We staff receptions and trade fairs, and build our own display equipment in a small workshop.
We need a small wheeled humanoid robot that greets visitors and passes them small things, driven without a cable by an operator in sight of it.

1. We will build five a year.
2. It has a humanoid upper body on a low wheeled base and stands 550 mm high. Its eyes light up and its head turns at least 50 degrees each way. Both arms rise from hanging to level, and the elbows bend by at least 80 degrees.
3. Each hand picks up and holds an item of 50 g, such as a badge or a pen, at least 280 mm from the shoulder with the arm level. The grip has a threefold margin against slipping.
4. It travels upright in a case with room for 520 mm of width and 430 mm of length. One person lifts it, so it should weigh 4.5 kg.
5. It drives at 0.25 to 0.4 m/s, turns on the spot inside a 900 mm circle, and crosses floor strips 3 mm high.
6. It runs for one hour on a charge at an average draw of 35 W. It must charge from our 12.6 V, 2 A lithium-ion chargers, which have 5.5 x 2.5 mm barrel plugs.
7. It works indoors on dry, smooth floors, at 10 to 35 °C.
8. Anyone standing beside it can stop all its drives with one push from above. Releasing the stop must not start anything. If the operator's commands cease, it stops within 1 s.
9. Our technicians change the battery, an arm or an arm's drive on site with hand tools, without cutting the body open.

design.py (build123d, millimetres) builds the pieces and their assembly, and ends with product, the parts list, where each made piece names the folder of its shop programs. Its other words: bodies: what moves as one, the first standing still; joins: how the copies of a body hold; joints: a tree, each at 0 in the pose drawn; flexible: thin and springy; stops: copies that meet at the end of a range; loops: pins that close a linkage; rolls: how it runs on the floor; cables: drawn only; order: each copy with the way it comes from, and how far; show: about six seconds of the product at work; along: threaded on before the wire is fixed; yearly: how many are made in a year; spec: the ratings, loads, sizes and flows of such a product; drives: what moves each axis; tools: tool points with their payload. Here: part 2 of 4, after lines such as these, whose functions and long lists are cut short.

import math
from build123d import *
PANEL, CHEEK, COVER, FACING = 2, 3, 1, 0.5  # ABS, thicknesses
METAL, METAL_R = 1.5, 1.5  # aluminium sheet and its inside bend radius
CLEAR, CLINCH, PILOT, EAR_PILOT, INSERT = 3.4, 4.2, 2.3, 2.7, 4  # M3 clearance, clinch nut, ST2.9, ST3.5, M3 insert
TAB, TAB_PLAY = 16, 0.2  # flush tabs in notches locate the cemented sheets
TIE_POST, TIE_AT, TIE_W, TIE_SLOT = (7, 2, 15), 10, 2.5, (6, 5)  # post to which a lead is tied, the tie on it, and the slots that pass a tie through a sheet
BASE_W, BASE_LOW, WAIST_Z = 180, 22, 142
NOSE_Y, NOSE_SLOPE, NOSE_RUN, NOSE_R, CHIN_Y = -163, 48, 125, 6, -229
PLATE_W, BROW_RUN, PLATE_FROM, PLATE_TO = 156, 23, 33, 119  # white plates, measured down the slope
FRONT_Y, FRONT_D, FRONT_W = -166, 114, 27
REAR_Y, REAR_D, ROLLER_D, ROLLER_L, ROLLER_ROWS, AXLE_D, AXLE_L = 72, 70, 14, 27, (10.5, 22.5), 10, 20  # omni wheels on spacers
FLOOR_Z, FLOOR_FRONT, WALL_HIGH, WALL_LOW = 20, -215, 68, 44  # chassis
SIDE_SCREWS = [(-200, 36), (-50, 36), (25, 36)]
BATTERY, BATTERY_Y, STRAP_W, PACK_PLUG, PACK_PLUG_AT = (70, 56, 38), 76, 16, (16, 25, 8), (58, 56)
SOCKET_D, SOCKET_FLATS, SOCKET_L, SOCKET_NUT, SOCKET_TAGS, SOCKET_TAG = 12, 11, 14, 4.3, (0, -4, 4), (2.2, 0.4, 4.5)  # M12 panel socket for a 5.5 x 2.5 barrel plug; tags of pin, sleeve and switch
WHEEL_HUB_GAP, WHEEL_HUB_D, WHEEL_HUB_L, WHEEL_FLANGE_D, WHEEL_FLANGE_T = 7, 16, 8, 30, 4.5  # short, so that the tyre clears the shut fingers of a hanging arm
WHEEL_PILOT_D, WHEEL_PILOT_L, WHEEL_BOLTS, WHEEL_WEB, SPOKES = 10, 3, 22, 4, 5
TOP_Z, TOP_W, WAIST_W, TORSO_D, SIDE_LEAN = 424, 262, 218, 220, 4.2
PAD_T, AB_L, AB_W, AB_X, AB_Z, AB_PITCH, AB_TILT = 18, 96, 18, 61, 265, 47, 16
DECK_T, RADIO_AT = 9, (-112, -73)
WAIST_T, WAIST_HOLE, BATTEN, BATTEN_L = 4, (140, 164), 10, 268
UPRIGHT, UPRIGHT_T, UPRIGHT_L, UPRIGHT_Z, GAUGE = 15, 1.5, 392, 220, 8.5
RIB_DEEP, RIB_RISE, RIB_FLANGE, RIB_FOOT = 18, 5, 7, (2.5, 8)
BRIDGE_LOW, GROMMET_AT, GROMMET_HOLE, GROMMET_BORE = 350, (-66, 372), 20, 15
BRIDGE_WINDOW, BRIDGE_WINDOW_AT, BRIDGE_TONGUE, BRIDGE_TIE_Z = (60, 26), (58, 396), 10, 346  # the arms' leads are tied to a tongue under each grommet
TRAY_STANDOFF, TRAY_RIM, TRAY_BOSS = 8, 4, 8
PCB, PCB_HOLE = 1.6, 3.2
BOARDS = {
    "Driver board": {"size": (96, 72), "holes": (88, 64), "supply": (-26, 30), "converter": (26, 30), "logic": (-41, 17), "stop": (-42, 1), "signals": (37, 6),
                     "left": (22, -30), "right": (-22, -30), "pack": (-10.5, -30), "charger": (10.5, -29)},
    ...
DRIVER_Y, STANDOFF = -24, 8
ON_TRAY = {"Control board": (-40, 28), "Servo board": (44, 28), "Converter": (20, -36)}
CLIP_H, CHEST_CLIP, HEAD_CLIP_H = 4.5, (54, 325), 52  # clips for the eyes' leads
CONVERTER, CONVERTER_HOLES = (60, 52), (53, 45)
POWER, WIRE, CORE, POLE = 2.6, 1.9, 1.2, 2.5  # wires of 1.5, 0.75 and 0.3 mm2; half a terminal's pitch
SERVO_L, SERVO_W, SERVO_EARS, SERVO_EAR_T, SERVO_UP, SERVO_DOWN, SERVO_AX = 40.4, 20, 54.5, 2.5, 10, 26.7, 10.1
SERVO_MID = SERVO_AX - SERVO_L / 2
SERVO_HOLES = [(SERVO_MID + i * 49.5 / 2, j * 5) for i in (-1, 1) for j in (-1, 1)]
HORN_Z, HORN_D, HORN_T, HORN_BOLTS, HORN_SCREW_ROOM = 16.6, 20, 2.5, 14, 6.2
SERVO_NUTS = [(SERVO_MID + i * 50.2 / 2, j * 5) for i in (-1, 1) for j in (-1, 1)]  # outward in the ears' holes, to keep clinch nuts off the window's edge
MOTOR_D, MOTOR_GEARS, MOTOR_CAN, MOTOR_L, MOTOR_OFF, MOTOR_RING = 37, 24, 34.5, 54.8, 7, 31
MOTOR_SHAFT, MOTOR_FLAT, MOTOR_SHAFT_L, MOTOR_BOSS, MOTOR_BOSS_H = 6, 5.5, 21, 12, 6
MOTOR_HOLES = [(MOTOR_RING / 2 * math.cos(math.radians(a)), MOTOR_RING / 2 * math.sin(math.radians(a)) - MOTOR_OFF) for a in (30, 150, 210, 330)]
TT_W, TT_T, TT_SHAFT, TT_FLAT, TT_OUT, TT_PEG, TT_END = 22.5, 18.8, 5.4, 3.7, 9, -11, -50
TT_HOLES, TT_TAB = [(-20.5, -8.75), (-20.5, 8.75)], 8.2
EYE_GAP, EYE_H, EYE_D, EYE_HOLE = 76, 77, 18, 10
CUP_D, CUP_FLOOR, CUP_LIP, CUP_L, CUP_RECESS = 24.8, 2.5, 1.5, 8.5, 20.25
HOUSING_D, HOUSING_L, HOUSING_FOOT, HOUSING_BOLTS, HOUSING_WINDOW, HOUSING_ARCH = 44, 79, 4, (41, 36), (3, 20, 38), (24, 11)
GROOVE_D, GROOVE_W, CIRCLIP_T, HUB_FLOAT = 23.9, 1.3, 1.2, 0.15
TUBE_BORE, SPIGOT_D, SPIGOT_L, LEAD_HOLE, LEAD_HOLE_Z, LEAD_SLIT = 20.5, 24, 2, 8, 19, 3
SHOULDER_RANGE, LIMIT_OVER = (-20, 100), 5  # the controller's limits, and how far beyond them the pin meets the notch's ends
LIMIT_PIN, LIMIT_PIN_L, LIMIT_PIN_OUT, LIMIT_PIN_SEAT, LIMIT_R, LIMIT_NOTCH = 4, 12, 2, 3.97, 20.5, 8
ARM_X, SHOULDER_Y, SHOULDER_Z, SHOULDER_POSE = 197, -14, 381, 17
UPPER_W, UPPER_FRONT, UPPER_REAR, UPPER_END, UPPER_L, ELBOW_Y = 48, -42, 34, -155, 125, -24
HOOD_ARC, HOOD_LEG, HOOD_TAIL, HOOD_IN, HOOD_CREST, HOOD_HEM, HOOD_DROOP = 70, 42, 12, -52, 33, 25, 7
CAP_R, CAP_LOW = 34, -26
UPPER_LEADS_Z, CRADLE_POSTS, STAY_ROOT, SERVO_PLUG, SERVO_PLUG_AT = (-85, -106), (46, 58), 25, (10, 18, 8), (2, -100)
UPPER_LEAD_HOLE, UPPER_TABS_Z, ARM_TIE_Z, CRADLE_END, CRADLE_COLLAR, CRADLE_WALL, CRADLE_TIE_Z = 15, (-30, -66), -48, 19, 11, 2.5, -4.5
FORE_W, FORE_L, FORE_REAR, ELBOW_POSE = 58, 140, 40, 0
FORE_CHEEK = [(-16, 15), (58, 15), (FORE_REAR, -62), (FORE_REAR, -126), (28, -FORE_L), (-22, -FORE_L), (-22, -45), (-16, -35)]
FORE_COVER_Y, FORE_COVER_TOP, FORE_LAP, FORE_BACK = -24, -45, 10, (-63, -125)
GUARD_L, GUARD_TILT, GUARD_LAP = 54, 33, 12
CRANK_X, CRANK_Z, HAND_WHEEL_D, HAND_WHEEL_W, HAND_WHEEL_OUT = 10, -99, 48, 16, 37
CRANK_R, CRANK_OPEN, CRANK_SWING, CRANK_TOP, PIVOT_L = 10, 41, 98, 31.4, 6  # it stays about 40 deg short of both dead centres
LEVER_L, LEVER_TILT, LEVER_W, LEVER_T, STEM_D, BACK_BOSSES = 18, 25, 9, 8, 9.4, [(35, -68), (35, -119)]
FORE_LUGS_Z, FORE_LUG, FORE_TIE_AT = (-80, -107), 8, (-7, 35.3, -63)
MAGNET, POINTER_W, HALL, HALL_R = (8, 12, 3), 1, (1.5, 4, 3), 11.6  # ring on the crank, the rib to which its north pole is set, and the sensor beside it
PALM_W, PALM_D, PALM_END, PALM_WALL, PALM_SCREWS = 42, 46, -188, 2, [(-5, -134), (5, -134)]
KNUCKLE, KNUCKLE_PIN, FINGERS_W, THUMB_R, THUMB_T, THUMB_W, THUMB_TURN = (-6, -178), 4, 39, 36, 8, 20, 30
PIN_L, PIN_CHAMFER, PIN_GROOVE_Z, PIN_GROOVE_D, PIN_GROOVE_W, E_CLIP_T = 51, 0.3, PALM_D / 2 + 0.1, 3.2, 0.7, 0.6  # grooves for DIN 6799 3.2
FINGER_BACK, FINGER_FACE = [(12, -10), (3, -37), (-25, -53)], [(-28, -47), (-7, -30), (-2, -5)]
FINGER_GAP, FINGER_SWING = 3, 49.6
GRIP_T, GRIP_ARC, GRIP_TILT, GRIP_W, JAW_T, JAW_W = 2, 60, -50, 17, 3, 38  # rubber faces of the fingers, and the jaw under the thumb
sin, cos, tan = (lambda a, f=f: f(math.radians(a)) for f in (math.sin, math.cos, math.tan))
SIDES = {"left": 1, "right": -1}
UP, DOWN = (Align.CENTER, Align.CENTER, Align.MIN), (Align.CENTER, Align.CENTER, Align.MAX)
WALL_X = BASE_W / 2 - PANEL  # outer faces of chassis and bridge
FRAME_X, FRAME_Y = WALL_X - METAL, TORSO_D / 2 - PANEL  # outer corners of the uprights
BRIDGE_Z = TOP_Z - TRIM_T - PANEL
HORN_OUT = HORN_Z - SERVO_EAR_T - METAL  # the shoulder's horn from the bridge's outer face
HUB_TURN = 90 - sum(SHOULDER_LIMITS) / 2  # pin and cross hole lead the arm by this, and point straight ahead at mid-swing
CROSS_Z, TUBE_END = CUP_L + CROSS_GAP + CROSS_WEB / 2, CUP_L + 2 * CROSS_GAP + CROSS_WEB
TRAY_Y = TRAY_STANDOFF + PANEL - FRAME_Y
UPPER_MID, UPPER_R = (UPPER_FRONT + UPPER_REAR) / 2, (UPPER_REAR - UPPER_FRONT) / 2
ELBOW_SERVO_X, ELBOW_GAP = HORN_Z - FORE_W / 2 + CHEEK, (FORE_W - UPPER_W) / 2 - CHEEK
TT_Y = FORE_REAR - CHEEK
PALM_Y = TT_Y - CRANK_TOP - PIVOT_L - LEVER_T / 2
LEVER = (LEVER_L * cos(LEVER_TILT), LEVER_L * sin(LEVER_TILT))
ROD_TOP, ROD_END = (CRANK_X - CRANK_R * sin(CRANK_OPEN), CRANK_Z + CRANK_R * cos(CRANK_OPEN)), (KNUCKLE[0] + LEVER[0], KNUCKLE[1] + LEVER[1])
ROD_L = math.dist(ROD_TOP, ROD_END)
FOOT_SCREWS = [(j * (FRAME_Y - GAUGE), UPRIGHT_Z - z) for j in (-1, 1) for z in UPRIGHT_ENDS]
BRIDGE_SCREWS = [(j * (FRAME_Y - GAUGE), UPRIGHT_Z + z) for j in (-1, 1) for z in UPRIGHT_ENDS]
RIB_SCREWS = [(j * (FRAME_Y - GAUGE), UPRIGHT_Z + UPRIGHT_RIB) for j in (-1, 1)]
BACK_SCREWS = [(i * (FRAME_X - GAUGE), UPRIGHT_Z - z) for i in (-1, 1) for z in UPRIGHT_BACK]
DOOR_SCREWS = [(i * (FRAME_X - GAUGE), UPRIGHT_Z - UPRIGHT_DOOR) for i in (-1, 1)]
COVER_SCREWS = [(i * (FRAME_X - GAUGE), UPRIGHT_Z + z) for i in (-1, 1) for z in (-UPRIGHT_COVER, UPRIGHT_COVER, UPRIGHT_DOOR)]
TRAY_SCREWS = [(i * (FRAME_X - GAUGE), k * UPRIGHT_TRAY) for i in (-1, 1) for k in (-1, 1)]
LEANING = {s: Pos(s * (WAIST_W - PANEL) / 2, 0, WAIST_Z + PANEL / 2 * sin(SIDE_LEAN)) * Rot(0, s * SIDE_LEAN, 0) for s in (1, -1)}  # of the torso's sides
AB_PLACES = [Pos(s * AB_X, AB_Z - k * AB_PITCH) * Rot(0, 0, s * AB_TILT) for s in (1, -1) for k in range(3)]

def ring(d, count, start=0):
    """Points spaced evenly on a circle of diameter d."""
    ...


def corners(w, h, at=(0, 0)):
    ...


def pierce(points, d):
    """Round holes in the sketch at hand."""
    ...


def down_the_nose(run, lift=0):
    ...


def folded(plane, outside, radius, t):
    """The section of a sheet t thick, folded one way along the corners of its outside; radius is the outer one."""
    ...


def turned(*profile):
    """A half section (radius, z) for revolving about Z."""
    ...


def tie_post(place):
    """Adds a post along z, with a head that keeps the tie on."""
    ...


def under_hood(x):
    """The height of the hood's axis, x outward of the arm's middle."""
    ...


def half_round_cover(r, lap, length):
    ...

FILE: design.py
def make_left_hood():
    r, half = UPPER_R + PANEL, (HOOD_ARC + 90) / 2
    hem_y, hem_z = r * sin(HOOD_ARC) + HOOD_LEG * cos(HOOD_ARC), r * cos(HOOD_ARC) - HOOD_LEG * sin(HOOD_ARC)
    with BuildPart() as hood:
        extrude(folded(Plane.YZ, [(-hem_y, hem_z), (r, r * tan(half)), (r, -HOOD_TAIL)], r, PANEL), amount=HOOD_CREST - HOOD_IN, dir=(1, 0, 0))
        lean = Vector(r - hem_z, 0, HOOD_HEM - HOOD_CREST)
        split(bisect_by=Plane(origin=(HOOD_CREST - HOOD_IN, 0, r), z_dir=lean), keep=Keep.BOTTOM)  # the crest overhangs the hem
        down_the_leg = Vector(tan(HOOD_DROOP), -cos(HOOD_ARC), -sin(HOOD_ARC))
        split(bisect_by=Plane(origin=(0, -hem_y, hem_z + 0.2), z_dir=down_the_leg), keep=Keep.BOTTOM)  # the front hem lies level
    return hood.part


def make_right_hood():
    return mirror(make_left_hood(), Plane.XZ)


def make_shoulder_cap():
    with BuildPart() as cap:
        with BuildSketch(Plane.YZ) as outline:
            with Locations((UPPER_MID, under_hood(UPPER_W / 2))):
                Circle(CAP_R)
                Rectangle(2 * CAP_R, CAP_R, align=(Align.CENTER, Align.MAX))
            with Locations((0, CAP_LOW)):
                Rectangle(4 * CAP_R, CAP_R, align=(Align.CENTER, Align.MAX), mode=Mode.SUBTRACT)
            fillet(outline.vertices().group_by(Axis.Y)[0], 3)
            pierce([(0, 0)], CLEAR)
        extrude(amount=PANEL / 2, both=True)
    return cap.part


CRADLE_LOW, CRADLE_HIGH = ELBOW_SERVO_X - UPPER_W / 2 + CHEEK, ELBOW_SERVO_X + UPPER_W / 2 - CHEEK


def make_elbow_cradle():  # in the servo's frame
    with BuildPart() as cradle:
        with BuildSketch():
            with Locations((CRADLE_END, SERVO_W / 2)):
                Rectangle(59, SERVO_W + 0.3 + CRADLE_WALL, align=Align.MAX)
        extrude(amount=CRADLE_LOW + 1.5)
        with Locations((-38, -SERVO_W / 2 - 0.3, -CRADLE_COLLAR)):
            Box(60, 2 * SERVO_W, 20, align=(Align.MIN, Align.MIN, Align.MAX), mode=Mode.SUBTRACT)  # the lead leaves under the ear
        with Locations((SERVO_MID, -SERVO_W / 2 - 0.3, 0)):
            Box(SERVO_L + 0.6, 2 * SERVO_W, CRADLE_COLLAR, align=(Align.CENTER, Align.MIN, Align.MAX), mode=Mode.SUBTRACT)  # open at one side, where the servo slides in with its lead on
        chamfer(cradle.edges().filter_by(Axis.Z).group_by(Axis.Y)[-1].filter_by(lambda edge: abs(edge.center().X - SERVO_MID) < SERVO_L / 2 + 1), 0.6)
        tie_post(Location((CRADLE_END, 0, CRADLE_TIE_Z), (0, 90, 0)))
        with BuildSketch(Plane.XY.offset(CRADLE_LOW)):
            with Locations((8, SERVO_W / 2)):
                Rectangle(48, SERVO_W + 0.3 + CRADLE_WALL, align=Align.MAX)
            RegularPolygon(2.85, 6, major_radius=False, mode=Mode.SUBTRACT)  # holds the pivot's nut
        extrude(amount=3.2)
        with Locations(*SERVO_HOLES):
            Cylinder(EAR_PILOT / 2, CRADLE_COLLAR, align=DOWN, mode=Mode.SUBTRACT)
        with BuildSketch(Plane.XY.offset(CRADLE_LOW)):
            with Locations((-sum(CRADLE_POSTS) / 2 + 3, 0)):
                Rectangle(CRADLE_POSTS[1] - CRADLE_POSTS[0] + 7, 3)
            with Locations(*[(-x, 0) for x in CRADLE_POSTS]):
                Circle(4)
        extrude(amount=CRADLE_HIGH - CRADLE_LOW)
        for z, align in ((CRADLE_LOW, UP), (CRADLE_HIGH, DOWN)):
            with Locations(*[(-x, 0, z) for x in CRADLE_POSTS]):
                Cylinder(PILOT / 2, 8, align=align, mode=Mode.SUBTRACT)
    return cradle.part


# ---- Forearm and hand

def fore_cheek(axis_hole, bolts=()):
    with BuildPart() as cheek:
        with BuildSketch(Plane.YZ) as outline:
            Polygon(*FORE_CHEEK[::-1], align=None)
            front, rear = outline.vertices().group_by(Axis.Y)[-1].sort_by(Axis.X)
            fillet(front, 10)
            fillet(outline.vertices().group_by(Axis.X)[-1], 2)
            pierce([*((PALM_Y + y, z) for y, z in PALM_SCREWS), *BACK_BOSSES, *bolts], CLEAR)
            pierce([(0, 0)], axis_hole)
            with Locations(*[(FORE_REAR, z) for z in FORE_LUGS_Z]):
                Rectangle(2 * CHEEK, FORE_LUG + TAB_PLAY, mode=Mode.SUBTRACT)
        extrude(amount=CHEEK / 2, both=True)
    return cheek.part


def make_fore_inner_cheek():
    return fore_cheek(HORN_SCREW_ROOM, ring(HORN_BOLTS, 4))


ELBOW_SEAT = 9.97  # for an F623 bearing


def make_fore_outer_cheek():
    return fore_cheek(ELBOW_SEAT)


FORE_TIE = Location(FORE_TIE_AT, (-GUARD_TILT, 0, 0))
MAGNET_Z = TT_T + 1  # on the gearmotor's axis
HALL_AT = (CRANK_X + HALL_R + HALL[0] / 2, TT_Y - MAGNET_Z - MAGNET[2] / 2, CRANK_Z)


def make_left_fore_back():  # carries the hand's gearmotor
    inside, bolts, motor_face = FORE_W / 2 - CHEEK, [(CRANK_X + y, CRANK_Z - x) for x, y in TT_HOLES], Plane.XZ.offset(-TT_Y)
    with BuildPart() as back:
        with BuildSketch(motor_face):
            with Locations((0, sum(FORE_BACK) / 2)):
                Rectangle(2 * inside, FORE_BACK[0] - FORE_BACK[1])
            with Locations(*[(0, z) for z in FORE_LUGS_Z]):
                Rectangle(FORE_W, FORE_LUG)  # these set the cheeks to each other
            pierce([(CRANK_X, CRANK_Z - TT_PEG)], 4.5)
            pierce(bolts, CLEAR)
        extrude(amount=-CHEEK)
        with Locations(*[Location((x, FORE_REAR, z), (90, 0, 0)) for x, z in bolts]):
            Cylinder(3.2, 1, align=UP, mode=Mode.SUBTRACT)
        with Locations(Location((CRANK_X, TT_Y, CRANK_Z), (-90, 0, 0))):
            Cylinder(7, HAND_WHEEL_OUT - 2, align=UP)  # takes knocks on the hand wheel off the gearmotor's shaft
            Cylinder(STEM_D / 2 + 0.25, HAND_WHEEL_OUT, align=UP, mode=Mode.SUBTRACT)
        for s in (-1, 1):
            with Locations(*[Location((s * inside, y, z), (0, -s * 90, 0)) for y, z in BACK_BOSSES]):
                Cylinder(3.5, 6.5, align=UP)
                Cylinder(PILOT / 2, 6.5, align=UP, mode=Mode.SUBTRACT)
        with Locations((CRANK_X + HALL_R, TT_Y, CRANK_Z)):
            Box(4, TT_Y - HALL_AT[1] + HALL[1] / 2, 7, align=(Align.MIN, Align.MAX, Align.CENTER))  # post for the sensor
        with Locations(Pos(*HALL_AT) * Pos(0, 0, 3)):
            Box(HALL[0], HALL[1] + 0.3, HALL[2] + 6, mode=Mode.SUBTRACT)
        with Locations((FORE_TIE_AT[0], TT_Y, FORE_BACK[0])):
            Box(TIE_POST[0], 3, 5, align=(Align.CENTER, Align.MAX, Align.MAX))
        tie_post(FORE_TIE)
    return back.part


def make_right_fore_back():
    return mirror(make_left_fore_back(), Plane.YZ)


def make_fore_cover():
    return half_round_cover(FORE_W / 2 - CHEEK, FORE_LAP, FORE_L + FORE_COVER_TOP)


def make_elbow_guard():
    with BuildPart() as guard:
        outside = [(0, -GUARD_LAP), (0, 0), (GUARD_L * sin(GUARD_TILT), GUARD_L * cos(GUARD_TILT))]
        extrude(folded(Plane.YZ, outside, 2 * CHEEK, CHEEK), amount=FORE_W / 2 - CHEEK, both=True)
    return guard.part


FINGER_ARC = ThreePointArc(*FINGER_FACE)
FINGER_R, FINGER_CURVE = FINGER_ARC.radius, Pos(FINGER_ARC.arc_center.X, 0, FINGER_ARC.arc_center.Y) * Rot(0, GRIP_TILT, 0)
JAW_R, JAW_CURVE = FINGER_R - 2 * GRIP_T, Pos(KNUCKLE[0], 0, KNUCKLE[1]) * Rot(0, FINGER_SWING, 0) * FINGER_CURVE  # the jaw follows the shut fingers, so no hollow is left


def curved_strip(r, t, width, before=0):
    """A strip t thick inside the radius r, below its axis Y. before: degrees by which it runs on toward +x."""
    with BuildPart() as strip:
        with BuildSketch(Plane.XZ):
            Circle(r)
            Circle(r - t, mode=Mode.SUBTRACT)
            Polygon((0, 0), *[(2 * r * sin(a), -2 * r * cos(a)) for a in (-GRIP_ARC / 2, GRIP_ARC / 2 + before)], align=None, mode=Mode.INTERSECT)
        extrude(amount=width / 2, both=True)
    return strip.part


def make_finger_pad():
    return curved_strip(FINGER_R, GRIP_T, GRIP_W)


def make_jaw_pad():
    return curved_strip(JAW_R + GRIP_T, GRIP_T, JAW_W)


def make_left_palm():
    inside = FORE_W / 2 - CHEEK
    with BuildPart() as palm:
        with BuildSketch(Plane.XY.offset(-FORE_L)):
            RectangleRounded(PALM_W, PALM_D, 5)
        extrude(amount=PALM_END + FORE_L)
        with BuildSketch(Plane.XY.offset(-FORE_L)):
            RectangleRounded(FORE_W, PALM_D, 10)  # cuff under the cheeks
        extrude(amount=-2.5)
        with Locations((0, 0, -FORE_L)):
            Box(2 * inside, 19, 12, align=UP)  # ears between the cheeks
            chamfer(palm.edges().filter_by(Axis.Y).group_by(Axis.Z)[-1], 1)
            Box(2 * inside - 14, 19, 12, align=UP, mode=Mode.SUBTRACT)
        with BuildSketch(Plane((-PALM_W / 2, 0, PALM_END + 2), (cos(THUMB_TURN), sin(THUMB_TURN), 0), (sin(THUMB_TURN), -cos(THUMB_TURN), 0))):  # the thumb points in and forward
            Circle(THUMB_R)
            Circle(THUMB_R - THUMB_T, mode=Mode.SUBTRACT)
            with Locations((THUMB_T, 0)):
                Rectangle(2 * THUMB_R, THUMB_R + 1, align=(Align.MAX, Align.MIN), mode=Mode.INTERSECT)
            with Locations((THUMB_T / 2 - THUMB_R, 0)):
                Circle(THUMB_T / 2)
        extrude(amount=THUMB_W / 2, both=True)
        with BuildSketch(Plane.XY.offset(-FORE_L)):
            RectangleRounded(PALM_W - 2 * PALM_WALL, FINGERS_W + 0.8, 3)
        extrude(amount=PALM_END + FORE_L, mode=Mode.SUBTRACT)
        with Locations((PALM_WALL - PALM_W / 2, 0, PALM_END + 2 + THUMB_R - THUMB_T / 2)):
            Box(2 * PALM_WALL, FINGERS_W - 6, 20)  # thickens the thumb's root
        with Locations((PALM_W / 2 - 1, LEVER_T / 2 - 1, ROD_END[1] + LEVER_W / 2)):
            Box(13, PALM_D / 2 + 1, 5, align=(Align.MAX, Align.MAX, Align.MIN))  # the open fingers' lever stops here
        with Locations((-PALM_W / 2, 0, PALM_END)):
            Box(12, FINGERS_W + 0.8, 8, mode=Mode.SUBTRACT)  # room for the closing fingers
        with BuildSketch(Plane.XZ):
            with Locations((-PALM_W / 2 - 1, KNUCKLE[1])):
                Rectangle(2 * THUMB_R, THUMB_R, align=Align.MAX)
            pierce([(JAW_CURVE.position.X, JAW_CURVE.position.Z)], 2 * JAW_R - JAW_T)
        extrude(amount=PALM_D, both=True, mode=Mode.SUBTRACT)  # the thumb ends in the jaw
        add(JAW_CURVE * curved_strip(JAW_R, JAW_T, JAW_W, 7))
        with BuildSketch(Plane.XZ):
            with Locations(KNUCKLE):
                Circle(KNUCKLE_PIN / 2 + 0.1)
        extrude(amount=PALM_D, both=True, mode=Mode.SUBTRACT)
        with BuildSketch(Plane.YZ):
            with Locations(*PALM_SCREWS):
                Circle(PILOT / 2)
        extrude(amount=inside, both=True, mode=Mode.SUBTRACT)
    return palm.part


def make_right_palm():
    return mirror(make_left_palm(), Plane.XZ)


def make_fingers():
    with BuildPart() as fingers:
        with BuildSketch(Plane.XZ) as outline:
            with BuildLine():
                ThreePointArc(*FINGER_BACK)
                RadiusArc(FINGER_BACK[-1], FINGER_FACE[0], 4)
                ThreePointArc(*FINGER_FACE)
                Polyline(FINGER_FACE[-1], (4, 0), FINGER_BACK[0])
            make_face()
            Circle(7)
        extrude(amount=FINGERS_W / 2, both=True)
        with Locations((0, 0, -16)):
            Box(80, FINGER_GAP, 50, align=DOWN, mode=Mode.SUBTRACT)  # parts the two fingers
        with BuildSketch(Plane.XZ):
            add(outline.sketch)
            offset(amount=-PALM_WALL)
            with Locations((0, -18)):
                Rectangle(80, 50, align=(Align.CENTER, Align.MAX), mode=Mode.INTERSECT)
        extrude(amount=FINGERS_W / 2 - PALM_WALL, both=True, mode=Mode.SUBTRACT)  # hollow, and open to the gap between them
        with BuildSketch(Plane.XZ):
            SlotCenterPoint((LEVER[0] / 2, LEVER[1] / 2), LEVER, LEVER_W)  # lever for the rod
            pierce([LEVER], INSERT)
        extrude(amount=LEVER_T / 2, both=True)
        Cylinder(KNUCKLE_PIN / 2 + 0.15, FINGERS_W, rotation=(90, 0, 0), mode=Mode.SUBTRACT)
    return fingers.part


def make_knuckle_pin():
    with BuildPart() as pin:
        Cylinder(KNUCKLE_PIN / 2, PIN_L)
        chamfer(pin.edges().filter_by(GeomType.CIRCLE), PIN_CHAMFER)
        with BuildSketch(Plane.XY.offset(PIN_GROOVE_Z), Plane.XY.offset(-PIN_GROOVE_Z - PIN_GROOVE_W)):
            Circle(KNUCKLE_PIN)
            Circle(PIN_GROOVE_D / 2, mode=Mode.SUBTRACT)
        extrude(amount=PIN_GROOVE_W, mode=Mode.SUBTRACT)
    return pin.part


def flatted(play):
    with BuildSketch() as section:
        Circle(TT_SHAFT / 2 + play)
        Rectangle(TT_FLAT + 2 * play, 2 * TT_SHAFT, mode=Mode.INTERSECT)
    return section.sketch


CRANK_SEAT = TT_T + TT_OUT + 1.4


def make_crank():  # in the gearmotor's frame
    with BuildPart() as crank:
        with BuildSketch(Plane.XY.offset(CRANK_TOP)):
            SlotCenterPoint((-CRANK_R / 2, 0), (0, 0), 10)
            Rectangle(POINTER_W, MAGNET[1] / 2, align=(Align.CENTER, Align.MIN))  # pointer for the magnet's north pole, square to the arm
        extrude(amount=MAGNET_Z + MAGNET[2] - CRANK_TOP)
        with Locations((0, 0, MAGNET_Z)):
            Cylinder(MAGNET[0] / 2 - 0.05, MAGNET[2], align=UP)  # seat of the magnet
        extrude(flatted(0.1), amount=TT_T + TT_OUT, mode=Mode.SUBTRACT)
        with Locations((0, 0, CRANK_TOP)):
            CounterBoreHole(1.2, 2.4, CRANK_TOP - CRANK_SEAT)
        with Locations((-CRANK_R, 0, CRANK_TOP)):
            Hole(INSERT / 2)
    return crank.part


def make_hand_wheel():
    rim = HAND_WHEEL_D / 2 - TYRE_WALL
    with BuildPart() as wheel:
        with BuildSketch(Plane.XY.offset(HAND_WHEEL_OUT)):
            Circle(rim)
            Circle(rim - 1.5, mode=Mode.SUBTRACT)
        extrude(amount=HAND_WHEEL_W)
        with BuildSketch(Plane.XY.offset(HAND_WHEEL_OUT)):
            Circle(8)
            with PolarLocations((rim - 1) / 2, SPOKES):
                Rectangle(rim - 1, 8)
        extrude(amount=3)
        with Locations((0, 0, 1)):
            Cylinder(STEM_D / 2, HAND_WHEEL_OUT, align=UP)  # stem
        extrude(flatted(0.1), amount=TT_OUT, mode=Mode.SUBTRACT)
        with Locations((0, 0, HAND_WHEEL_OUT + 3)):
            CounterBoreHole(1.2, 2.8, HAND_WHEEL_OUT + 1 - TT_OUT)
    return wheel.part


def make_rod():
    with BuildPart() as rod:
        with BuildSketch():
            SlotCenterToCenter(ROD_L, 5)
            with GridLocations(ROD_L, 0, 2, 1):
                Circle(4.5)
                Circle(2.15, mode=Mode.SUBTRACT)
        extrude(amount=PIVOT_L / 2 - 0.2, both=True)
    return rod.part



def make_servo_case():
    with BuildPart() as case:
        with BuildSketch(Plane.XY.offset(-SERVO_DOWN)):
            with Locations((SERVO_MID, 0)):
                RectangleRounded(SERVO_L, SERVO_W, 1)
        extrude(amount=SERVO_DOWN + SERVO_UP)
        with BuildSketch():
            with Locations((SERVO_MID, 0)):
                RectangleRounded(SERVO_EARS, SERVO_W, 1.6)
            pierce(SERVO_HOLES, 4.4)
        extrude(amount=SERVO_EAR_T)
        with Locations((0, 0, SERVO_UP)):
            Cylinder(6.5, 1.6, align=UP)
            with Locations((-8, 0)):
                Cylinder(5, 1.6, align=UP)
        with Locations((0, 0, SERVO_UP + 1.6)):
            Hole(3, 2)
    return case.part


def make_servo_output():
    with BuildPart() as output:
        revolve(turned((0, SERVO_UP - 0.3), (2.95, SERVO_UP - 0.3), (2.95, SERVO_UP + 2.1), (4.4, SERVO_UP + 2.1), (4.4, HORN_Z - HORN_T), (HORN_D / 2, HORN_Z - HORN_T),
                       (HORN_D / 2, HORN_Z - 0.4), (HORN_D / 2 - 0.4, HORN_Z), (0, HORN_Z)), Axis.Z)
        with Locations(*[(x, y, HORN_Z) for x, y in ring(HORN_BOLTS, 4)]):
            Hole(1.5, HORN_T)
        with Locations((0, 0, HORN_Z)):
            Hole(1.5, 6)
    return output.part


def make_wheel_motor():
    with BuildPart() as motor:
        with Locations((0, -MOTOR_OFF, 0)):
            Cylinder(MOTOR_D / 2, MOTOR_GEARS, align=DOWN)
            Cylinder(MOTOR_CAN / 2, MOTOR_L, align=DOWN)
            fillet(motor.edges().group_by(Axis.Z)[0], 2)
            Cylinder(5, MOTOR_L + 2.5, align=DOWN)
            with Locations((-11, 0, -MOTOR_L), (11, 0, -MOTOR_L)):
                Box(0.5, 3, 6, align=DOWN)  # terminals
        with Locations(*MOTOR_HOLES):
            Cylinder(1.5, 3.5, align=DOWN, mode=Mode.SUBTRACT)
        Cylinder(MOTOR_BOSS / 2, MOTOR_BOSS_H, align=UP)
        Cylinder(MOTOR_SHAFT / 2 + 0.03, 2 * MOTOR_BOSS_H, mode=Mode.SUBTRACT)
    return motor.part


def make_wheel_motor_shaft():
    with BuildPart() as shaft:
        with Locations((0, 0, MOTOR_SHAFT_L)):
            Cylinder(MOTOR_SHAFT / 2, MOTOR_SHAFT_L + MOTOR_BOSS_H - 0.1, align=DOWN)
        chamfer(shaft.edges().group_by(Axis.Z)[-1], 0.5)
        with Locations((0, MOTOR_FLAT, MOTOR_SHAFT_L)):
            Box(MOTOR_SHAFT, MOTOR_SHAFT, 12, align=DOWN, mode=Mode.SUBTRACT)
    return shaft.part


def make_hand_gearbox():
    with BuildPart() as box:
        with Locations((-7.5, 0, 0)):
            Box(37.6, TT_W, TT_T, align=UP)
        fillet(box.edges().filter_by(Axis.Z).group_by(Axis.X)[-1], 5)
        with Locations((14, 0, TT_T / 2)):
            Box(6, 5.4, 3)  # front lug
        with Locations((TT_PEG, 0, 0)):
            Cylinder(2, 2, align=DOWN)  # locating peg
        with Locations(*TT_HOLES):
            Cylinder(1.55, TT_T, align=UP, mode=Mode.SUBTRACT)
        Cylinder(TT_SHAFT / 2 + 0.05, TT_T, align=UP, mode=Mode.SUBTRACT)
    return box.part


def make_hand_motor():
    with BuildPart() as motor:
        with BuildSketch(Plane.YZ.offset(-26.3)):
            Circle(10.1)
            Rectangle(21, 15.1, mode=Mode.INTERSECT)
        extrude(amount=TT_END + 26.3)
        with BuildSketch(Plane.YZ.offset(TT_END)):
            Circle(5)  # rear bearing
        extrude(amount=-1)
        with Locations((TT_END + 2, 0, TT_TAB), (TT_END + 2, 0, -TT_TAB)):
            Box(0.4, 2.2, 2)  # solder tabs
    return motor.part


def make_hand_motor_shaft():
    with BuildPart() as shaft:
        extrude(flatted(0), amount=TT_T + TT_OUT)
        extrude(flatted(0), amount=-TT_OUT)
        with Locations((0, 0, TT_T / 2)):
            Cylinder(TT_SHAFT / 2, TT_T - 1)
        with Locations((0, 0, TT_T + TT_OUT), (0, 0, -TT_OUT)):
            Cylinder(0.85, 14, mode=Mode.SUBTRACT)
    return shaft.part


def tyre(d, rim_d, low, width, edge, grooves):
    with BuildPart() as tread:
        with BuildSketch(Plane.XZ) as section:
            with Locations((rim_d / 2, low)):
                Rectangle((d - rim_d) / 2, width, align=Align.MIN)
            fillet(section.vertices().group_by(Axis.X)[-1], edge)
        revolve(axis=Axis.Z)
        with Locations((0, 0, low + width / 2)), PolarLocations(d / 2, grooves, 180 / grooves):
            Box(2.4, 1.6, width, mode=Mode.SUBTRACT)
    return tread.part


FRONT_RIM, FRONT_LOW, TYRE_WALL = 88, -7, 7


def make_front_tyre():
    return tyre(FRONT_D, FRONT_RIM, FRONT_LOW, FRONT_W, 10, 36)


def make_front_rim():
    with BuildPart() as rim:
        with BuildSketch(Plane.XY.offset(FRONT_LOW + 1)):
            Circle(FRONT_RIM / 2)
            Circle(FRONT_RIM / 2 - 3, mode=Mode.SUBTRACT)
        extrude(amount=FRONT_W - 2)
        with BuildSketch():
            Circle(17.5)
            for fork in (-1, 1):
                with PolarLocations(29, SPOKES, 90), Locations(Location((0, fork * 4.5, 0), (0, 0, fork * 8))):
                    Rectangle(27, 3)
            Circle(FRONT_RIM / 2 - 1, mode=Mode.INTERSECT)
        extrude(amount=FRONT_LOW + FRONT_W - 4)
        with Locations((0, 0, WHEEL_WEB)):
            Cylinder(15, FRONT_W, align=UP, mode=Mode.SUBTRACT)
        with BuildSketch():
            Circle(WHEEL_PILOT_D / 2 + 0.05)
            with Locations(*ring(WHEEL_BOLTS, SPOKES, 90)):
                Circle(CLEAR / 2)
        extrude(amount=WHEEL_WEB, mode=Mode.SUBTRACT)
    return rim.part


ROLLER_AXIS = (REAR_D - ROLLER_D) / 2
ROLLERS = [Pos(0, 0, z) * Rot(0, 0, 45 * row + 90 * k) * Pos(ROLLER_AXIS, 0, 0) * Rot(90, 0, 0) for row, z in enumerate(ROLLER_ROWS) for k in range(4)]


def make_rear_rim():
    with BuildPart() as rim:
        revolve(turned((AXLE_D / 2 + 0.1, 0.2), (7, 0.2), (7, 4), (12, 4), (12, AXLE_L), (AXLE_D / 2 + 0.1, AXLE_L)), Axis.Z)
        with Locations(*[(0, 0, z) for z in ROLLER_ROWS]):
            Cylinder(REAR_D / 2 - 1.5, 8)
        Cylinder(AXLE_D / 2 + 0.1, AXLE_L, align=UP, mode=Mode.SUBTRACT)
        with Locations((0, 0, AXLE_L - 0.2)):
            Cylinder(9, AXLE_L, align=UP, mode=Mode.SUBTRACT)
        with Locations(*ROLLERS):
            Box(ROLLER_D + 1, 9, ROLLER_L + 0.6, mode=Mode.SUBTRACT)
            Cylinder(1.5, ROLLER_L + 2)
    return rim.part


def make_rear_roller():
    end = math.sqrt((REAR_D / 2) ** 2 - (ROLLER_L / 2) ** 2) - ROLLER_AXIS
    with BuildPart() as roller:
        with BuildSketch(Plane.XZ):
            with BuildLine():
                Polyline((end, -ROLLER_L / 2), (1.55, -ROLLER_L / 2), (1.55, ROLLER_L / 2), (end, ROLLER_L / 2))
                ThreePointArc((end, ROLLER_L / 2), (ROLLER_D / 2, 0), (end, -ROLLER_L / 2))
            make_face()
        revolve(axis=Axis.Z)
    return roller.part


def make_hand_wheel_tyre():
    return tyre(HAND_WHEEL_D, HAND_WHEEL_D - 2 * TYRE_WALL, HAND_WHEEL_OUT, HAND_WHEEL_W, 4, 24)


def sleeve(bore, outside, length):
    with BuildPart() as part:
        Cylinder(outside / 2, length, align=UP)
        Cylinder(bore / 2, length, align=UP, mode=Mode.SUBTRACT)
    return part.part


def make_elbow_bearing_outer():
    with BuildPart() as outer:
        revolve(turned((2.65, 0), (4.8, 0), (5, 0.2), (5, 3), (5.75, 3), (5.75, 4), (3.9, 4), (3.9, 3.7), (2.65, 3.7)), Axis.Z)
    return outer.part


def make_circlip():
    inner = GROOVE_D / 2
    with BuildPart() as clip:
        with BuildSketch():
            with Locations((0, 0.6)):
                Circle(inner + 2.4)
            with Locations((0, -inner - 1.5)):
                RectangleRounded(12.2, 5.4, 1)
            Circle(inner, mode=Mode.SUBTRACT)
            Rectangle(4.2, 2 * inner, align=(Align.CENTER, Align.MAX), mode=Mode.SUBTRACT)
            pierce([(-4.1, -inner - 2), (4.1, -inner - 2)], 2)
        extrude(amount=CIRCLIP_T)
    return clip.part


def screw(d, length, head, height, dome, key):
    """A screw with its head on z = 0. key: across the socket's flats, or 0 for a cross recess."""
    with BuildPart() as part:
        Cylinder(head / 2, height, align=UP)
        fillet(part.edges().group_by(Axis.Z)[-1], dome)
        Cylinder(d / 2, length, align=DOWN)
        chamfer(part.edges().group_by(Axis.Z)[0], 0.12 * d)
        with BuildSketch(Plane.XY.offset(height)):
            if key:
                RegularPolygon(key / 2, 6, major_radius=False)
            else:
                Rectangle(d, d / 4)
                Rectangle(d / 4, d)
        extrude(amount=-0.6 * height, mode=Mode.SUBTRACT)
    return part.part


def button_screw(length):
    return screw(3, length, 5.7, 1.65, 1.4, 2)


def tapping_screw(d, length):
    return screw(d, length, round(1.9 * d, 1), round(0.83 * d, 1), 0.35 * d, 0)

def shoulder_screw(d, length, thread, neck, thread_l, head, height, key):
    with BuildPart() as part:
        revolve(turned((0, -thread_l), (thread / 2 - 0.3, -thread_l), (thread / 2, 0.3 - thread_l), (thread / 2, -neck), (0.38 * thread, -neck), (0.38 * thread, 0), (d / 2, 0),
                       (d / 2, length), (head / 2, length), (head / 2, length + height - 0.3), (head / 2 - 0.3, length + height), (0, length + height)), Axis.Z)
        with BuildSketch(Plane.XY.offset(length + height)):
            RegularPolygon(key / 2, 6, major_radius=False)
        extrude(amount=-height / 2, mode=Mode.SUBTRACT)
    return part.part


def nut(d, flats, height, collar=0):
    with BuildPart() as part:
        with BuildSketch():
            RegularPolygon(flats / 2, 6, major_radius=False)
        extrude(amount=height)
        if collar:
            Cylinder(0.47 * flats, height + collar, align=UP)
        Cylinder(d / 2, height + collar, align=UP, mode=Mode.SUBTRACT)
    return part.part


def make_clinch_nut():
    with BuildPart() as part:
        revolve(turned((1.5, -0.9), (CLINCH / 2, -0.9), (CLINCH / 2, 0), (3.15, 0), (3.15, 1.5), (1.5, 1.5)), Axis.Z)
    return part.part


def heat_set_insert(length):
    with BuildPart() as part:
        revolve(turned((1.5, -length), (INSERT / 2, -length), (INSERT / 2, 0), (1.5, 0)), Axis.Z)
    return part.part


def make_set_screw():
    with BuildPart() as part:
        Cylinder(2, 5, align=DOWN)
        chamfer(part.edges().group_by(Axis.Z)[0], 0.45)
        with BuildSketch():
            RegularPolygon(1, 6, major_radius=False)
        extrude(amount=-2, mode=Mode.SUBTRACT)
    return part.part


def make_stop_pin():
    r, lead_in = LIMIT_PIN / 2, 0.63
    with BuildPart() as pin:
        with Locations((0, 0, lead_in)):
            Cylinder(r, LIMIT_PIN_L - lead_in, align=UP)
        fillet(pin.edges().sort_by(Axis.Z)[-1], 0.08 * LIMIT_PIN)
        Cone(r - lead_in * tan(15), r, lead_in, align=UP)
    return pin.part


def make_e_clip():
    with BuildPart() as clip:
        with BuildSketch():
            Circle(3.5)
            Circle(PIN_GROOVE_D / 2, mode=Mode.SUBTRACT)
            Rectangle(4, 2.7, align=(Align.MIN, Align.CENTER), mode=Mode.SUBTRACT)
        extrude(amount=E_CLIP_T)
    return clip.part


def make_lead_bush():
    with BuildPart() as bush:
        revolve(turned((3.3, -4.4), (3.7, -4.4), (LEAD_HOLE / 2 + 0.3, -3.6), (LEAD_HOLE / 2, -3.6), (LEAD_HOLE / 2, 0), (4.7, 0), (4.7, 0.8), (3.7, 0.8), (3.3, 0.4)), Axis.Z)
        Box(LEAD_HOLE, 1.5, 10, align=(Align.MIN, Align.CENTER, Align.CENTER), mode=Mode.SUBTRACT)  # it clips over the leads
    return bush.part


def make_cable_clip():
    with BuildPart() as clip:
        Box(12, 12, 1.2, align=UP)
        with BuildSketch(Plane.XZ):
            with Locations((0, CLIP_H)):
                Circle(CLIP_H - 0.5)
                Circle(CLIP_H - 1.5, mode=Mode.SUBTRACT)
        extrude(amount=3, both=True)
    return clip.part


def make_grommet():
    bore, seat, rim = GROMMET_BORE / 2, GROMMET_HOLE / 2, GROMMET_HOLE / 2 + 2
    with BuildPart() as grommet:
        revolve(turned((bore, 2), (rim - 0.8, 2), (rim, 1.2), (rim, 0), (seat, 0), (seat, -METAL), (rim, -METAL), (rim, -METAL - 1.2), (rim - 0.8, -METAL - 2), (bore, -METAL - 2)), Axis.Z)
    return grommet.part


def cable_tie(t, layers):
    """A tie round a post t thick and so many flat leads on its -y side."""
    width, leads = TIE_POST[0], layers * CORE
    with BuildPart() as tie:
        with BuildSketch():
            with Locations((0, -leads / 2)):
                RectangleRounded(width + 1.6, t + leads + 1.6, 1)
                with Locations((width / 2 + 2, -1)):
                    Rectangle(3, 3.6)
                Rectangle(width, t + leads, mode=Mode.SUBTRACT)
        extrude(amount=TIE_W / 2, both=True)
    return tie.part


def make_hall_sensor():
    with BuildPart() as sensor:
        Box(*HALL)
        with Locations((0, 0, HALL[2] / 2)), GridLocations(0, 1.27, 1, 3):
            Box(0.4, 0.4, 4, align=UP)
    return sensor.part


def make_battery():
    with BuildPart() as battery:
        Box(*BATTERY, align=UP)
        fillet(battery.edges().filter_by(Axis.X), 8)
    return battery.part


def make_battery_strap():
    with BuildPart() as strap:
        with BuildSketch(Plane.XZ):
            with Locations((0, (BATTERY[2] - METAL) / 2)):
                RectangleRounded(BATTERY[0] + 2, BATTERY[2] + METAL + 2, 1)
                Rectangle(BATTERY[0], BATTERY[2] + METAL, mode=Mode.SUBTRACT)
        extrude(amount=STRAP_W / 2, both=True)
    return strap.part


def make_converter():
    with BuildPart() as converter:
        with BuildSketch():
            Rectangle(*CONVERTER)
            pierce(corners(*CONVERTER_HOLES), PCB_HOLE)
        extrude(amount=PCB)
        with Locations((0, 19, PCB), (0, -19, PCB)):
            Box(40, 3, 20, align=UP)  # heat sinks
            with GridLocations(5.5, 0, 8, 1):
                Box(1.5, 12, 20, align=UP)
        with Locations((0, 0, PCB)):
            Cylinder(10, 11, align=UP)  # coil
            with GridLocations(31, 12, 2, 2):
                Cylinder(4, 14, align=UP)  # capacitors
            with GridLocations(51, 0, 2, 1):
                Box(8, 16, 11, align=UP)  # terminals
    return converter.part


def make_eye_lens():
    with BuildPart() as lens:
        Cylinder(EYE_D / 2, 4, align=UP)
        fillet(lens.edges().group_by(Axis.Z)[-1], 3.5)
        Cylinder(EYE_HOLE / 2, 8, align=DOWN)
        with Locations((0, 0, -8)):
            Cylinder(2.53, 8, align=UP, mode=Mode.SUBTRACT)
    return lens.part


def make_led():
    with BuildPart() as led:
        Cylinder(2.5, 8.6, align=UP)
        fillet(led.edges().group_by(Axis.Z)[-1], 2.4)
        Cylinder(2.9, 1, align=UP)
        with GridLocations(2.54, 0, 2, 1):
            Box(0.5, 0.5, 4, align=DOWN)
    return led.part


def mated_plug(size, latch=True):
    with BuildPart() as pair:
        Box(*size, align=UP)
        chamfer(pair.edges().filter_by(Axis.Y).group_by(Axis.Z)[-1], 1)
        if latch:
            with Locations((0, 0, size[2])):
                Box(3, 9, 1.5, align=UP)
    return pair.part


STOP_TRAVEL, STOP_DEEP = 5, 47


def make_stop_body():
    with BuildPart() as body:
        Cylinder(14.75, 11, align=UP)
        fillet(body.edges().group_by(Axis.Z)[-1], 1.2)
        Cylinder(11, 13, align=DOWN)
        with Locations((0, 0, 11)):
            Cylinder(9.15, 2 * STOP_TRAVEL + 2, mode=Mode.SUBTRACT)
    return body.part


def make_stop_head():
    with BuildPart() as head:
        with Locations((0, 0, 20)):
            Cylinder(15, 19, align=UP)
            fillet(head.edges().group_by(Axis.Z)[-1], 9)
            Cylinder(9, 10, align=DOWN)
    return head.part


def make_stop_nut():
    with BuildPart() as part:
        with BuildSketch(Plane.XY.offset(-PANEL - METAL)):
            Circle(14.5)
            pierce([(0, 0)], 22)
            pierce(ring(29, 12), 2.9)
        extrude(amount=-6)
    return part.part


def make_stop_contacts():
    with BuildPart() as contacts:
        with Locations((0, 0, -13)):
            Box(29.5, 29.5, 6, align=DOWN)
            with GridLocations(10, 0, 2, 1):
                Box(9.7, 38, STOP_DEEP - 13, align=DOWN)
        with Locations((0, 0, -STOP_DEEP)), GridLocations(10, 28, 2, 2):
            Cylinder(3.2, 4, mode=Mode.SUBTRACT)  # screw terminals
    return contacts.part


START_D, START_TRAVEL, START_DEEP, START_TABS, START_NUT = 12, 1.5, 23, (-2.5, 2.5), 3


def make_start_body():
    with BuildPart() as body:
        Cylinder(START_D / 2 + 1, 1.5, align=UP)
        chamfer(body.edges().group_by(Axis.Z)[-1], 0.8)
        Cylinder(START_D / 2, 12, align=DOWN)
        Cylinder(START_D / 2 - 1, START_DEEP - 5, align=DOWN)
        with Locations(*[(x, 0, -START_DEEP) for x in START_TABS]):
            Box(0.5, 2.2, 5, align=UP)
        with Locations((0, 0, -1.1 - START_TRAVEL)):
            Cylinder(4.6, 9, align=UP, mode=Mode.SUBTRACT)
    return body.part


def make_start_head():
    with BuildPart() as head:
        with Locations((0, 0, -1)):
            Cylinder(4.5, 2.8, align=UP)
        fillet(head.edges().group_by(Axis.Z)[-1], 0.25)
    return head.part


FUSE_DEEP, FUSE_TABS = 42, (-3, 3)
SWITCH_TABS, SWITCH_PIVOT, SWITCH_THROW = (-9.5, 0), 7.8, 10


def make_switch_body():
    with BuildPart() as body:
        Box(29, 17.5, 20, align=DOWN)
        Cylinder(6, 12, align=UP)
        with Locations((0, 0, 12)):
            Hole(4.35, 9)
        with Locations(*[(x, 0, -20) for x in SWITCH_TABS]):
            Box(0.8, 6.3, 8, align=DOWN)
    return body.part


def make_switch_lever():
    with BuildPart() as lever:
        with Locations(Location((0, 0, SWITCH_PIVOT), (0, -SWITCH_THROW, 0))):
            Sphere(4.3)
            Cone(2, 2.5, 18, align=UP)
    return lever.part


def make_fuse_holder():
    with BuildPart() as holder:
        revolve(turned((0, 7 - FUSE_DEEP), (6, 7 - FUSE_DEEP), (6, -10), (7.5, -10), (7.5, 0), (9, 0), (9, 3), (7.5, 3), (7.5, 11), (0, 11)), Axis.Z)
        with Locations(*[(x, 0, -FUSE_DEEP) for x in FUSE_TABS]):
            Box(0.8, 6.3, 7, align=UP)
    return holder.part


SOCKET_FLANGE, SOCKET_LIP, SOCKET_MOUTH, SOCKET_DEEP, SOCKET_PIN = 13.8, 2, 6.3, 10, 2.45


def make_socket_body():
    with BuildPart() as body:
        Cylinder(SOCKET_D / 2, SOCKET_L, align=DOWN)
        Box(SOCKET_D, SOCKET_FLATS, 2 * SOCKET_L, mode=Mode.INTERSECT)
        Cylinder(SOCKET_FLANGE / 2, SOCKET_LIP, align=UP)
        chamfer(body.edges().group_by(Axis.Z)[-1], 0.5)
        with Locations((0, 0, SOCKET_LIP)):
            Cylinder(SOCKET_MOUTH / 2, SOCKET_DEEP, align=DOWN, mode=Mode.SUBTRACT)
    return body.part


def make_socket_contacts():
    wide, thick, long = SOCKET_TAG
    with BuildPart() as metal:
        with Locations((0, 0, SOCKET_LIP - SOCKET_DEEP)):
            Cylinder(SOCKET_PIN / 2, SOCKET_DEEP - 1, align=UP)
        fillet(metal.edges().group_by(Axis.Z)[-1], 0.3 * SOCKET_PIN)
        for y in SOCKET_TAGS:
            with Locations((0, y, -SOCKET_L - long / 2)):
                Box(wide, thick, long)
            with Locations(Location((0, y, -SOCKET_L - 0.65 * long), (90, 0, 0))):
                Cylinder(0.28 * wide, 2, mode=Mode.SUBTRACT)  # wire eye
    return metal.part


def make_socket_nut():
    with BuildPart() as part:
        with BuildSketch(Plane.XY.offset(-PANEL)):
            RegularPolygon(7, 6, major_radius=False, rotation=30)
            Circle(SOCKET_D / 2 + 0.02, mode=Mode.SUBTRACT)
        extrude(amount=-SOCKET_NUT)
    return part.part


# ---- Where each copy stands, what holds it, and the order of assembly

# Set screws, rod pins, elbow pivots, and the screws of horns, hubs and wheel motors are bought with a dry nylon locking patch, DIN 267-28.
# No liquid threadlocker is used anywhere, since it cracks ABS.
# Glue is solvent cement between pieces of ABS, a plastics cyanoacrylate under rubber, magnets and sensors, and an elastic adhesive elsewhere.
places, bodies, joins, joints, loops, stops, drives, tools, cables = {}, {"frame": []}, [], [], [], [], [], [], []
WORLD, X, Y, Z = Location(), Vector(1, 0, 0), Vector(0, 1, 0), Vector(0, 0, 1)


def at(origin, up=Z, along=None):
    """A place whose z points along up."""
    return Location(Plane(origin=origin, z_dir=up, x_dir=along))


def spot(frame, *point):
    return [round(v, 3) for v in (frame * Pos(*point)).position]


def way(frame, direction):
    return [round(v, 6) for v in (frame * Pos(*direction)).position - frame.position]


def put(piece, body, *where):
    """Places copies of a piece on a body, and gives their names."""
    names = []
    for place in where:
        places.setdefault(piece, []).append(place)
        names.append(f"{piece}-{len(places[piece])}")
    bodies.setdefault(body, []).extend(names)
    return names


def join(how, copies, *others):
    joins.extend([a, b, how] for a in copies for group in others for b in group)


def step(copies, direction, travel, frame=WORLD):
    return [{"put": copies, "from": way(frame, direction), "travel": travel}]


def driven_in(copies, travel=20):
    """Steps for screws, nuts and the like, each of which comes in along its own z."""
    ways = {}
    for name in copies:
        piece, number = name.rsplit("-", 1)
        ways.setdefault(tuple(way(places[piece][int(number) - 1], Z)), []).append(name)
    return [{"put": names, "from": list(direction), "travel": travel} for direction, names in ways.items()]


def group(name, steps, *path, frame=WORLD):
    return [{"group": name, "steps": steps}, {"put": ["@" + name], "path": [way(frame, move) for move in path]}]


def first(copies):
    return [{"put": copies}]


def on_walls(x, points, outward=1):
    return [at((s * x, y, z), X * s * outward) for s in (1, -1) for y, z in points]


def on_face(frame, points, z, up=Z):
    return [frame * at((x, y, z), up) for x, y in points]


def hinge(name, on, moves, frame, axis=Z, limits=None, **more):
    """The limits of shoulders, elbows and neck are the controller's."""
    joints.append({"name": name, "type": "hinge", "on": on, "moves": moves, "at": spot(frame, 0, 0, 0), "axis": way(frame, axis), **({"range": limits} if limits else {}), **more})


def drive(joint, fixed, moving, rated, peak, speed):
    drives.append({"joint": joint, "by": [*fixed, *moving], "rated": rated, "peak": peak, "speed": speed, "brake": False})


def coupling(body, horn):
    """Steps that screw the cup to a servo's horn and lay the cross into it, where grease holds it."""
    steps = driven_in(put("Coupling cup", body, horn), 50)
    steps += driven_in(put("Screw M3x5", body, horn, *on_face(horn, ring(HORN_BOLTS, 4), CUP_FLOOR)), 50)
    return steps + driven_in(put("Coupling cross", body, horn * Pos(0, 0, CROSS_Z)), 50)


# Chassis with motors and driver. The motors' screws enter 2.5, since over 3 they would jam the gears.
chassis = put("Chassis", "frame", WORLD)
side_nuts = put("Clinch nut", "frame", *on_walls(FRAME_X, SIDE_SCREWS, -1))
DRIVER = Pos(0, DRIVER_Y, FLOOR_Z + STANDOFF)
driver_holes = corners(*BOARDS["Driver board"]["holes"])
standoffs = put("Standoff", "frame", *on_face(DRIVER, driver_holes, -STANDOFF))
join("press", side_nuts + standoffs, chassis)
order = first(chassis) + driven_in(side_nuts) + step(standoffs, -Z, 15)
MOTOR = {side: at((s * FRAME_X, FRONT_Y, FRONT_D / 2), X * s, Y * s) for side, s in SIDES.items()}
for side, s in SIDES.items():
    motor, shaft = put("Wheel motor", "frame", MOTOR[side]), put("Wheel motor shaft", side + " wheel", MOTOR[side])
    order += [{"put": motor + shaft, "path": [[-s * 23, 0, 0], [0, 0, 70]]}] + driven_in(put("Screw M3x4", "frame", *on_face(MOTOR[side], MOTOR_HOLES, METAL)))
    hinge(side + " wheel", "frame", side + " wheel", Pos(s * FRAME_X, FRONT_Y, FRONT_D / 2), X)
    drive(side + " wheel", motor, shaft, 0.5, 1.6, 330)  # at 11.1 V
order += step(put("Driver board", "frame", DRIVER), Z, 70) + driven_in(put("Screw M3x6", "frame", *on_face(DRIVER, driver_holes, PCB)))
PACK_PLUG_SEAT = Pos(*PACK_PLUG_AT, FLOOR_Z + METAL)
pack_plug = put("Battery plug", "frame", PACK_PLUG_SEAT)
join("glue", pack_plug, chassis)  # by the socket's holder
order += driven_in(pack_plug)

# Uprights; the front ones carry the tray, the rear ones the back panels
for s in (1, -1):
    for j in (-1, 1):
        upright = put("Upright", "frame", at((s * FRAME_X, j * FRAME_Y, UPRIGHT_Z), Z * s * j, X * -s))
        nuts = [at((s * (FRAME_X - UPRIGHT_T), y, z), X * -s) for y, z in FOOT_SCREWS + RIB_SCREWS + BRIDGE_SCREWS if y * j > 0]
        nuts += [at((x, FRAME_Y - UPRIGHT_T, z), -Y) for x, z in DOOR_SCREWS + BACK_SCREWS + COVER_SCREWS if x * s > 0 and j > 0]
        nuts = put("Clinch nut", "frame", *nuts)
        standoffs = put("Standoff", "frame", *[at((x, -FRAME_Y, UPRIGHT_Z + z), Y) for x, z in TRAY_SCREWS if x * s > 0 and j < 0])
        join("press", nuts + standoffs, upright)
        order += group(upright[0].lower(), first(upright) + driven_in(nuts) + (step(standoffs, -Y, 15) if standoffs else []), Z * 70)
order += driven_in(put("Screw M3x6", "frame", *on_walls(WALL_X, FOOT_SCREWS)))

# Base shell and wheels
base_sides = put("Base side", "frame", *[Pos(s * (WALL_X + PANEL / 2), 0, 0) for s in (1, -1)])
nose, waist = put("Nose", "frame", WORLD), put("Waist plate", "frame", Pos(0, 0, WAIST_Z))
SLOPE = Pos(0, *down_the_nose((PLATE_FROM + PLATE_TO) / 2)) * Rot(NOSE_SLOPE, 0, 0)
nose_plates = put("Upper nose plate", "frame", WORLD) + put("Lower nose plate", "frame", SLOPE)
join("glue", nose + waist, base_sides)
join("glue", nose_plates, nose)
order += step(base_sides[:1], X, 40) + step(base_sides[1:], -X, 40) + driven_in(put("Screw M3x6", "frame", *on_walls(BASE_W / 2, SIDE_SCREWS)))
order += step(nose, Z, 150, SLOPE) + step(waist, Z, 290)
rear_wheels = []
for side, s in SIDES.items():
    body, hub = side + " wheel", MOTOR[side] * Pos(0, 0, WHEEL_HUB_GAP)
    wheel = hub * Pos(0, 0, WHEEL_HUB_L + WHEEL_FLANGE_T)
    order += driven_in(put("Wheel hub", body, hub), 30) + driven_in(put("Set screw", body, hub * at((0, MOTOR_FLAT - MOTOR_SHAFT / 2 + 5, WHEEL_HUB_L / 2), Y)), 10)
    order += driven_in(put("Front rim", body, wheel) + put("Front tyre", body, wheel), 40)
    order += driven_in(put("Screw M3x8", body, *on_face(wheel, ring(WHEEL_BOLTS, SPOKES, 90), WHEEL_WEB)), 30)
    body, axle = side + " rear wheel", at((s * WALL_X, REAR_Y, REAR_D / 2), X * s)
    omni = put("Rear rim", body, axle) + put("Rear roller", body, *[axle * roller for roller in ROLLERS])  # each roller turns on its own pin
    rear_wheels.append([body, *omni[1:]])
    order += group(body, first(omni) + driven_in(put("Rear axle", "frame", axle), 35), X * s * 40)
    order += driven_in(put("Large washer M5", "frame", axle * Pos(0, 0, AXLE_L))) + driven_in(put("Screw M5x30", "frame", axle * Pos(0, 0, AXLE_L + 1)), 45)
    order += driven_in(put("Lock nut M5", "frame", axle * at((0, 0, -METAL), -Z)))
    hinge(body, "frame", body, Pos(axle.position), X)

# Tray with control board, servo board and converter. Its screws face the rear opening.
TRAY = at((0, TRAY_Y, UPRIGHT_Z), Y, -X)
BOARD = {name: TRAY * Pos(*where, TRAY_BOSS) for name, where in ON_TRAY.items()} | {"Driver board": DRIVER}
steps = first(put("Tray", "frame", TRAY))
for name in ON_TRAY:
    holes = corners(*(CONVERTER_HOLES if name == "Converter" else BOARDS[name]["holes"]))
    steps += driven_in(put(name, "frame", BOARD[name])) + driven_in(put("Screw ST2.9x9.5", "frame", *on_face(BOARD[name], holes, PCB)), 35)
order += group("tray", steps, Y * 40, Z * 260)
order += driven_in(put("Screw M3x6", "frame", *on_face(TRAY, TRAY_SCREWS, 0)), 35)

# Bridge with the shoulder servos. Each comes out inward, once its shoulder unit and the cup are off.
SHOULDER = {side: at((s * WALL_X, SHOULDER_Y, SHOULDER_Z), X * s, -Y) for side, s in SIDES.items()}
SHOULDER_SERVO = {side: SHOULDER[side] * Pos(0, 0, HORN_OUT - HORN_Z) for side in SIDES}
UPPER = {side: Pos(s * ARM_X, SHOULDER_Y, SHOULDER_Z) * Rot(-SHOULDER_POSE, 0, 0) for side, s in SIDES.items()}
FORE = {side: UPPER[side] * Pos(0, ELBOW_Y, -UPPER_L) * Rot(-ELBOW_POSE, 0, 0) for side in SIDES}
HUB = {side: UPPER[side] * at((s * (WALL_X + HORN_OUT - ARM_X), 0, 0), X * s, (0, -sin(HUB_TURN), -cos(HUB_TURN))) for side, s in SIDES.items()}
bridge = put("Bridge", "frame", WORLD)
housing_nuts = put("Clinch nut", "frame", *on_walls(FRAME_X, corners(*HOUSING_BOLTS, (SHOULDER_Y, SHOULDER_Z)), -1))
servo_nuts = put("Clinch nut", "frame", *[nut for side in SIDES for nut in on_face(SHOULDER[side], SERVO_NUTS, 0)])
grommets = put("Grommet", "frame", *on_walls(WALL_X, [GROMMET_AT]))
join("press", housing_nuts + servo_nuts, bridge)
BRIDGE_TIE = {side: at((s * (WALL_X - METAL / 2), GROMMET_AT[0], BRIDGE_TIE_Z), Z, -Y * s) for side, s in SIDES.items()}
bridge_ties = put("Bridge tie", "frame", *BRIDGE_TIE.values())
join("snap", grommets, bridge)
join("tie", bridge_ties, bridge)
steps = first(bridge) + driven_in(housing_nuts + servo_nuts) + driven_in(grommets)
for side, servo in SHOULDER_SERVO.items():
    case, output = put("Shoulder servo", "frame", servo), put("Shoulder servo horn", side + " upper arm", HUB[side] * Pos(0, 0, -HORN_Z))
    steps += step(case + output, -Z, 25, servo) + driven_in(put("Washer M3", "frame", *on_face(servo, SERVO_NUTS, 0, -Z)), 35)
    steps += driven_in(put("Screw M3x6", "frame", *on_face(servo, SERVO_NUTS, -0.5, -Z)), 40) + coupling(side + " upper arm", HUB[side])
    hinge(side + " shoulder", "frame", side + " upper arm", UPPER[side], -X, [angle - SHOULDER_POSE for angle in SHOULDER_RANGE])
    drive(side + " shoulder", case, output, 0.95, 2.9, 60)
order += group("bridge", steps, Z * 80) + driven_in(put("Screw M3x6", "frame", *on_walls(WALL_X, BRIDGE_SCREWS)))
ribs = put("Side rib", "frame", WORLD, Rot(0, 0, 180))
order += step(ribs[:1], X, 40) + step(ribs[1:], -X, 40) + driven_in(put("Screw M3x6", "frame", *on_walls(FRAME_X + RIB_FOOT[0], RIB_SCREWS)), 40)

# Torso shell: a closed box. Each side is cemented to front, waist, rib, top and trim.
front, top = put("Torso front", "frame", Pos(0, -FRAME_Y - PANEL / 2, 0)), put("Torso top", "frame", Pos(0, 0, BRIDGE_Z))
trims = put("Trim", "frame", *[at((s * TOP_W / 2, 0, TOP_Z), -Z, X * -s) for s in (1, -1)])
CHEST_GRIP = at((CHEST_CLIP[0], -FRAME_Y, CHEST_CLIP[1]), Y, -X)
clip = put("Cable clip", "frame", CHEST_GRIP)
join("glue", front, waist, top, clip, ["Upright-1", "Upright-3"])
order += group("torso front", first(front) + driven_in(clip), Y * -40)
for (side, s), rib, trim in zip(SIDES.items(), ribs, trims):
    panel = put("Torso side", "frame", LEANING[s])
    battens = put("Batten", "frame", *[LEANING[s] * Pos(-s * (PANEL + BATTEN) / 2, j * (FRAME_Y - BATTEN / 2), WAIST_T + 2) for j in (-1, 1)])
    join("glue", panel, battens, front, waist, top, [rib, trim])
    join("glue", battens[:1], front)
    order += group(side + " side", first(panel) + step(battens, -X * s, 20, LEANING[s]), X * s * 80)
facing = put("Chest facing", "frame", Pos(0, -(TORSO_D + FACING) / 2, 0))
CHEST = at((0, -TORSO_D / 2, 0), -Y, X)
pads = put("Pectoral pad", "frame", CHEST, CHEST * Pos(0, 0, PAD_T) * Rot(0, 180, 0)) + put("Abdominal pad", "frame", *[CHEST * place for place in AB_PLACES])
deck = put("Deck", "frame", Pos(0, 0, TOP_Z))
join("glue", trims, top)
join("glue", front, facing, pads)
join("glue", deck, trims[1:], front)
order += step(top, Z, 30) + step(trims, Z, 30) + step(facing, -Y, 30) + step(nose_plates, Z, 30, SLOPE) + step(pads, -Y, 30)
BOARD["Radio board"] = RADIO = Pos(*RADIO_AT, TOP_Z + DECK_T + 3)
radio_holes = corners(*BOARDS["Radio board"]["holes"])
steps = first(deck) + driven_in(put("Spacer", "frame", *on_face(RADIO, radio_holes, -3))) + driven_in(put("Radio board", "frame", RADIO))
order += group("deck", steps + driven_in(put("Screw ST2.9x13", "frame", *on_face(RADIO, radio_holes, PCB))), Z * 30)
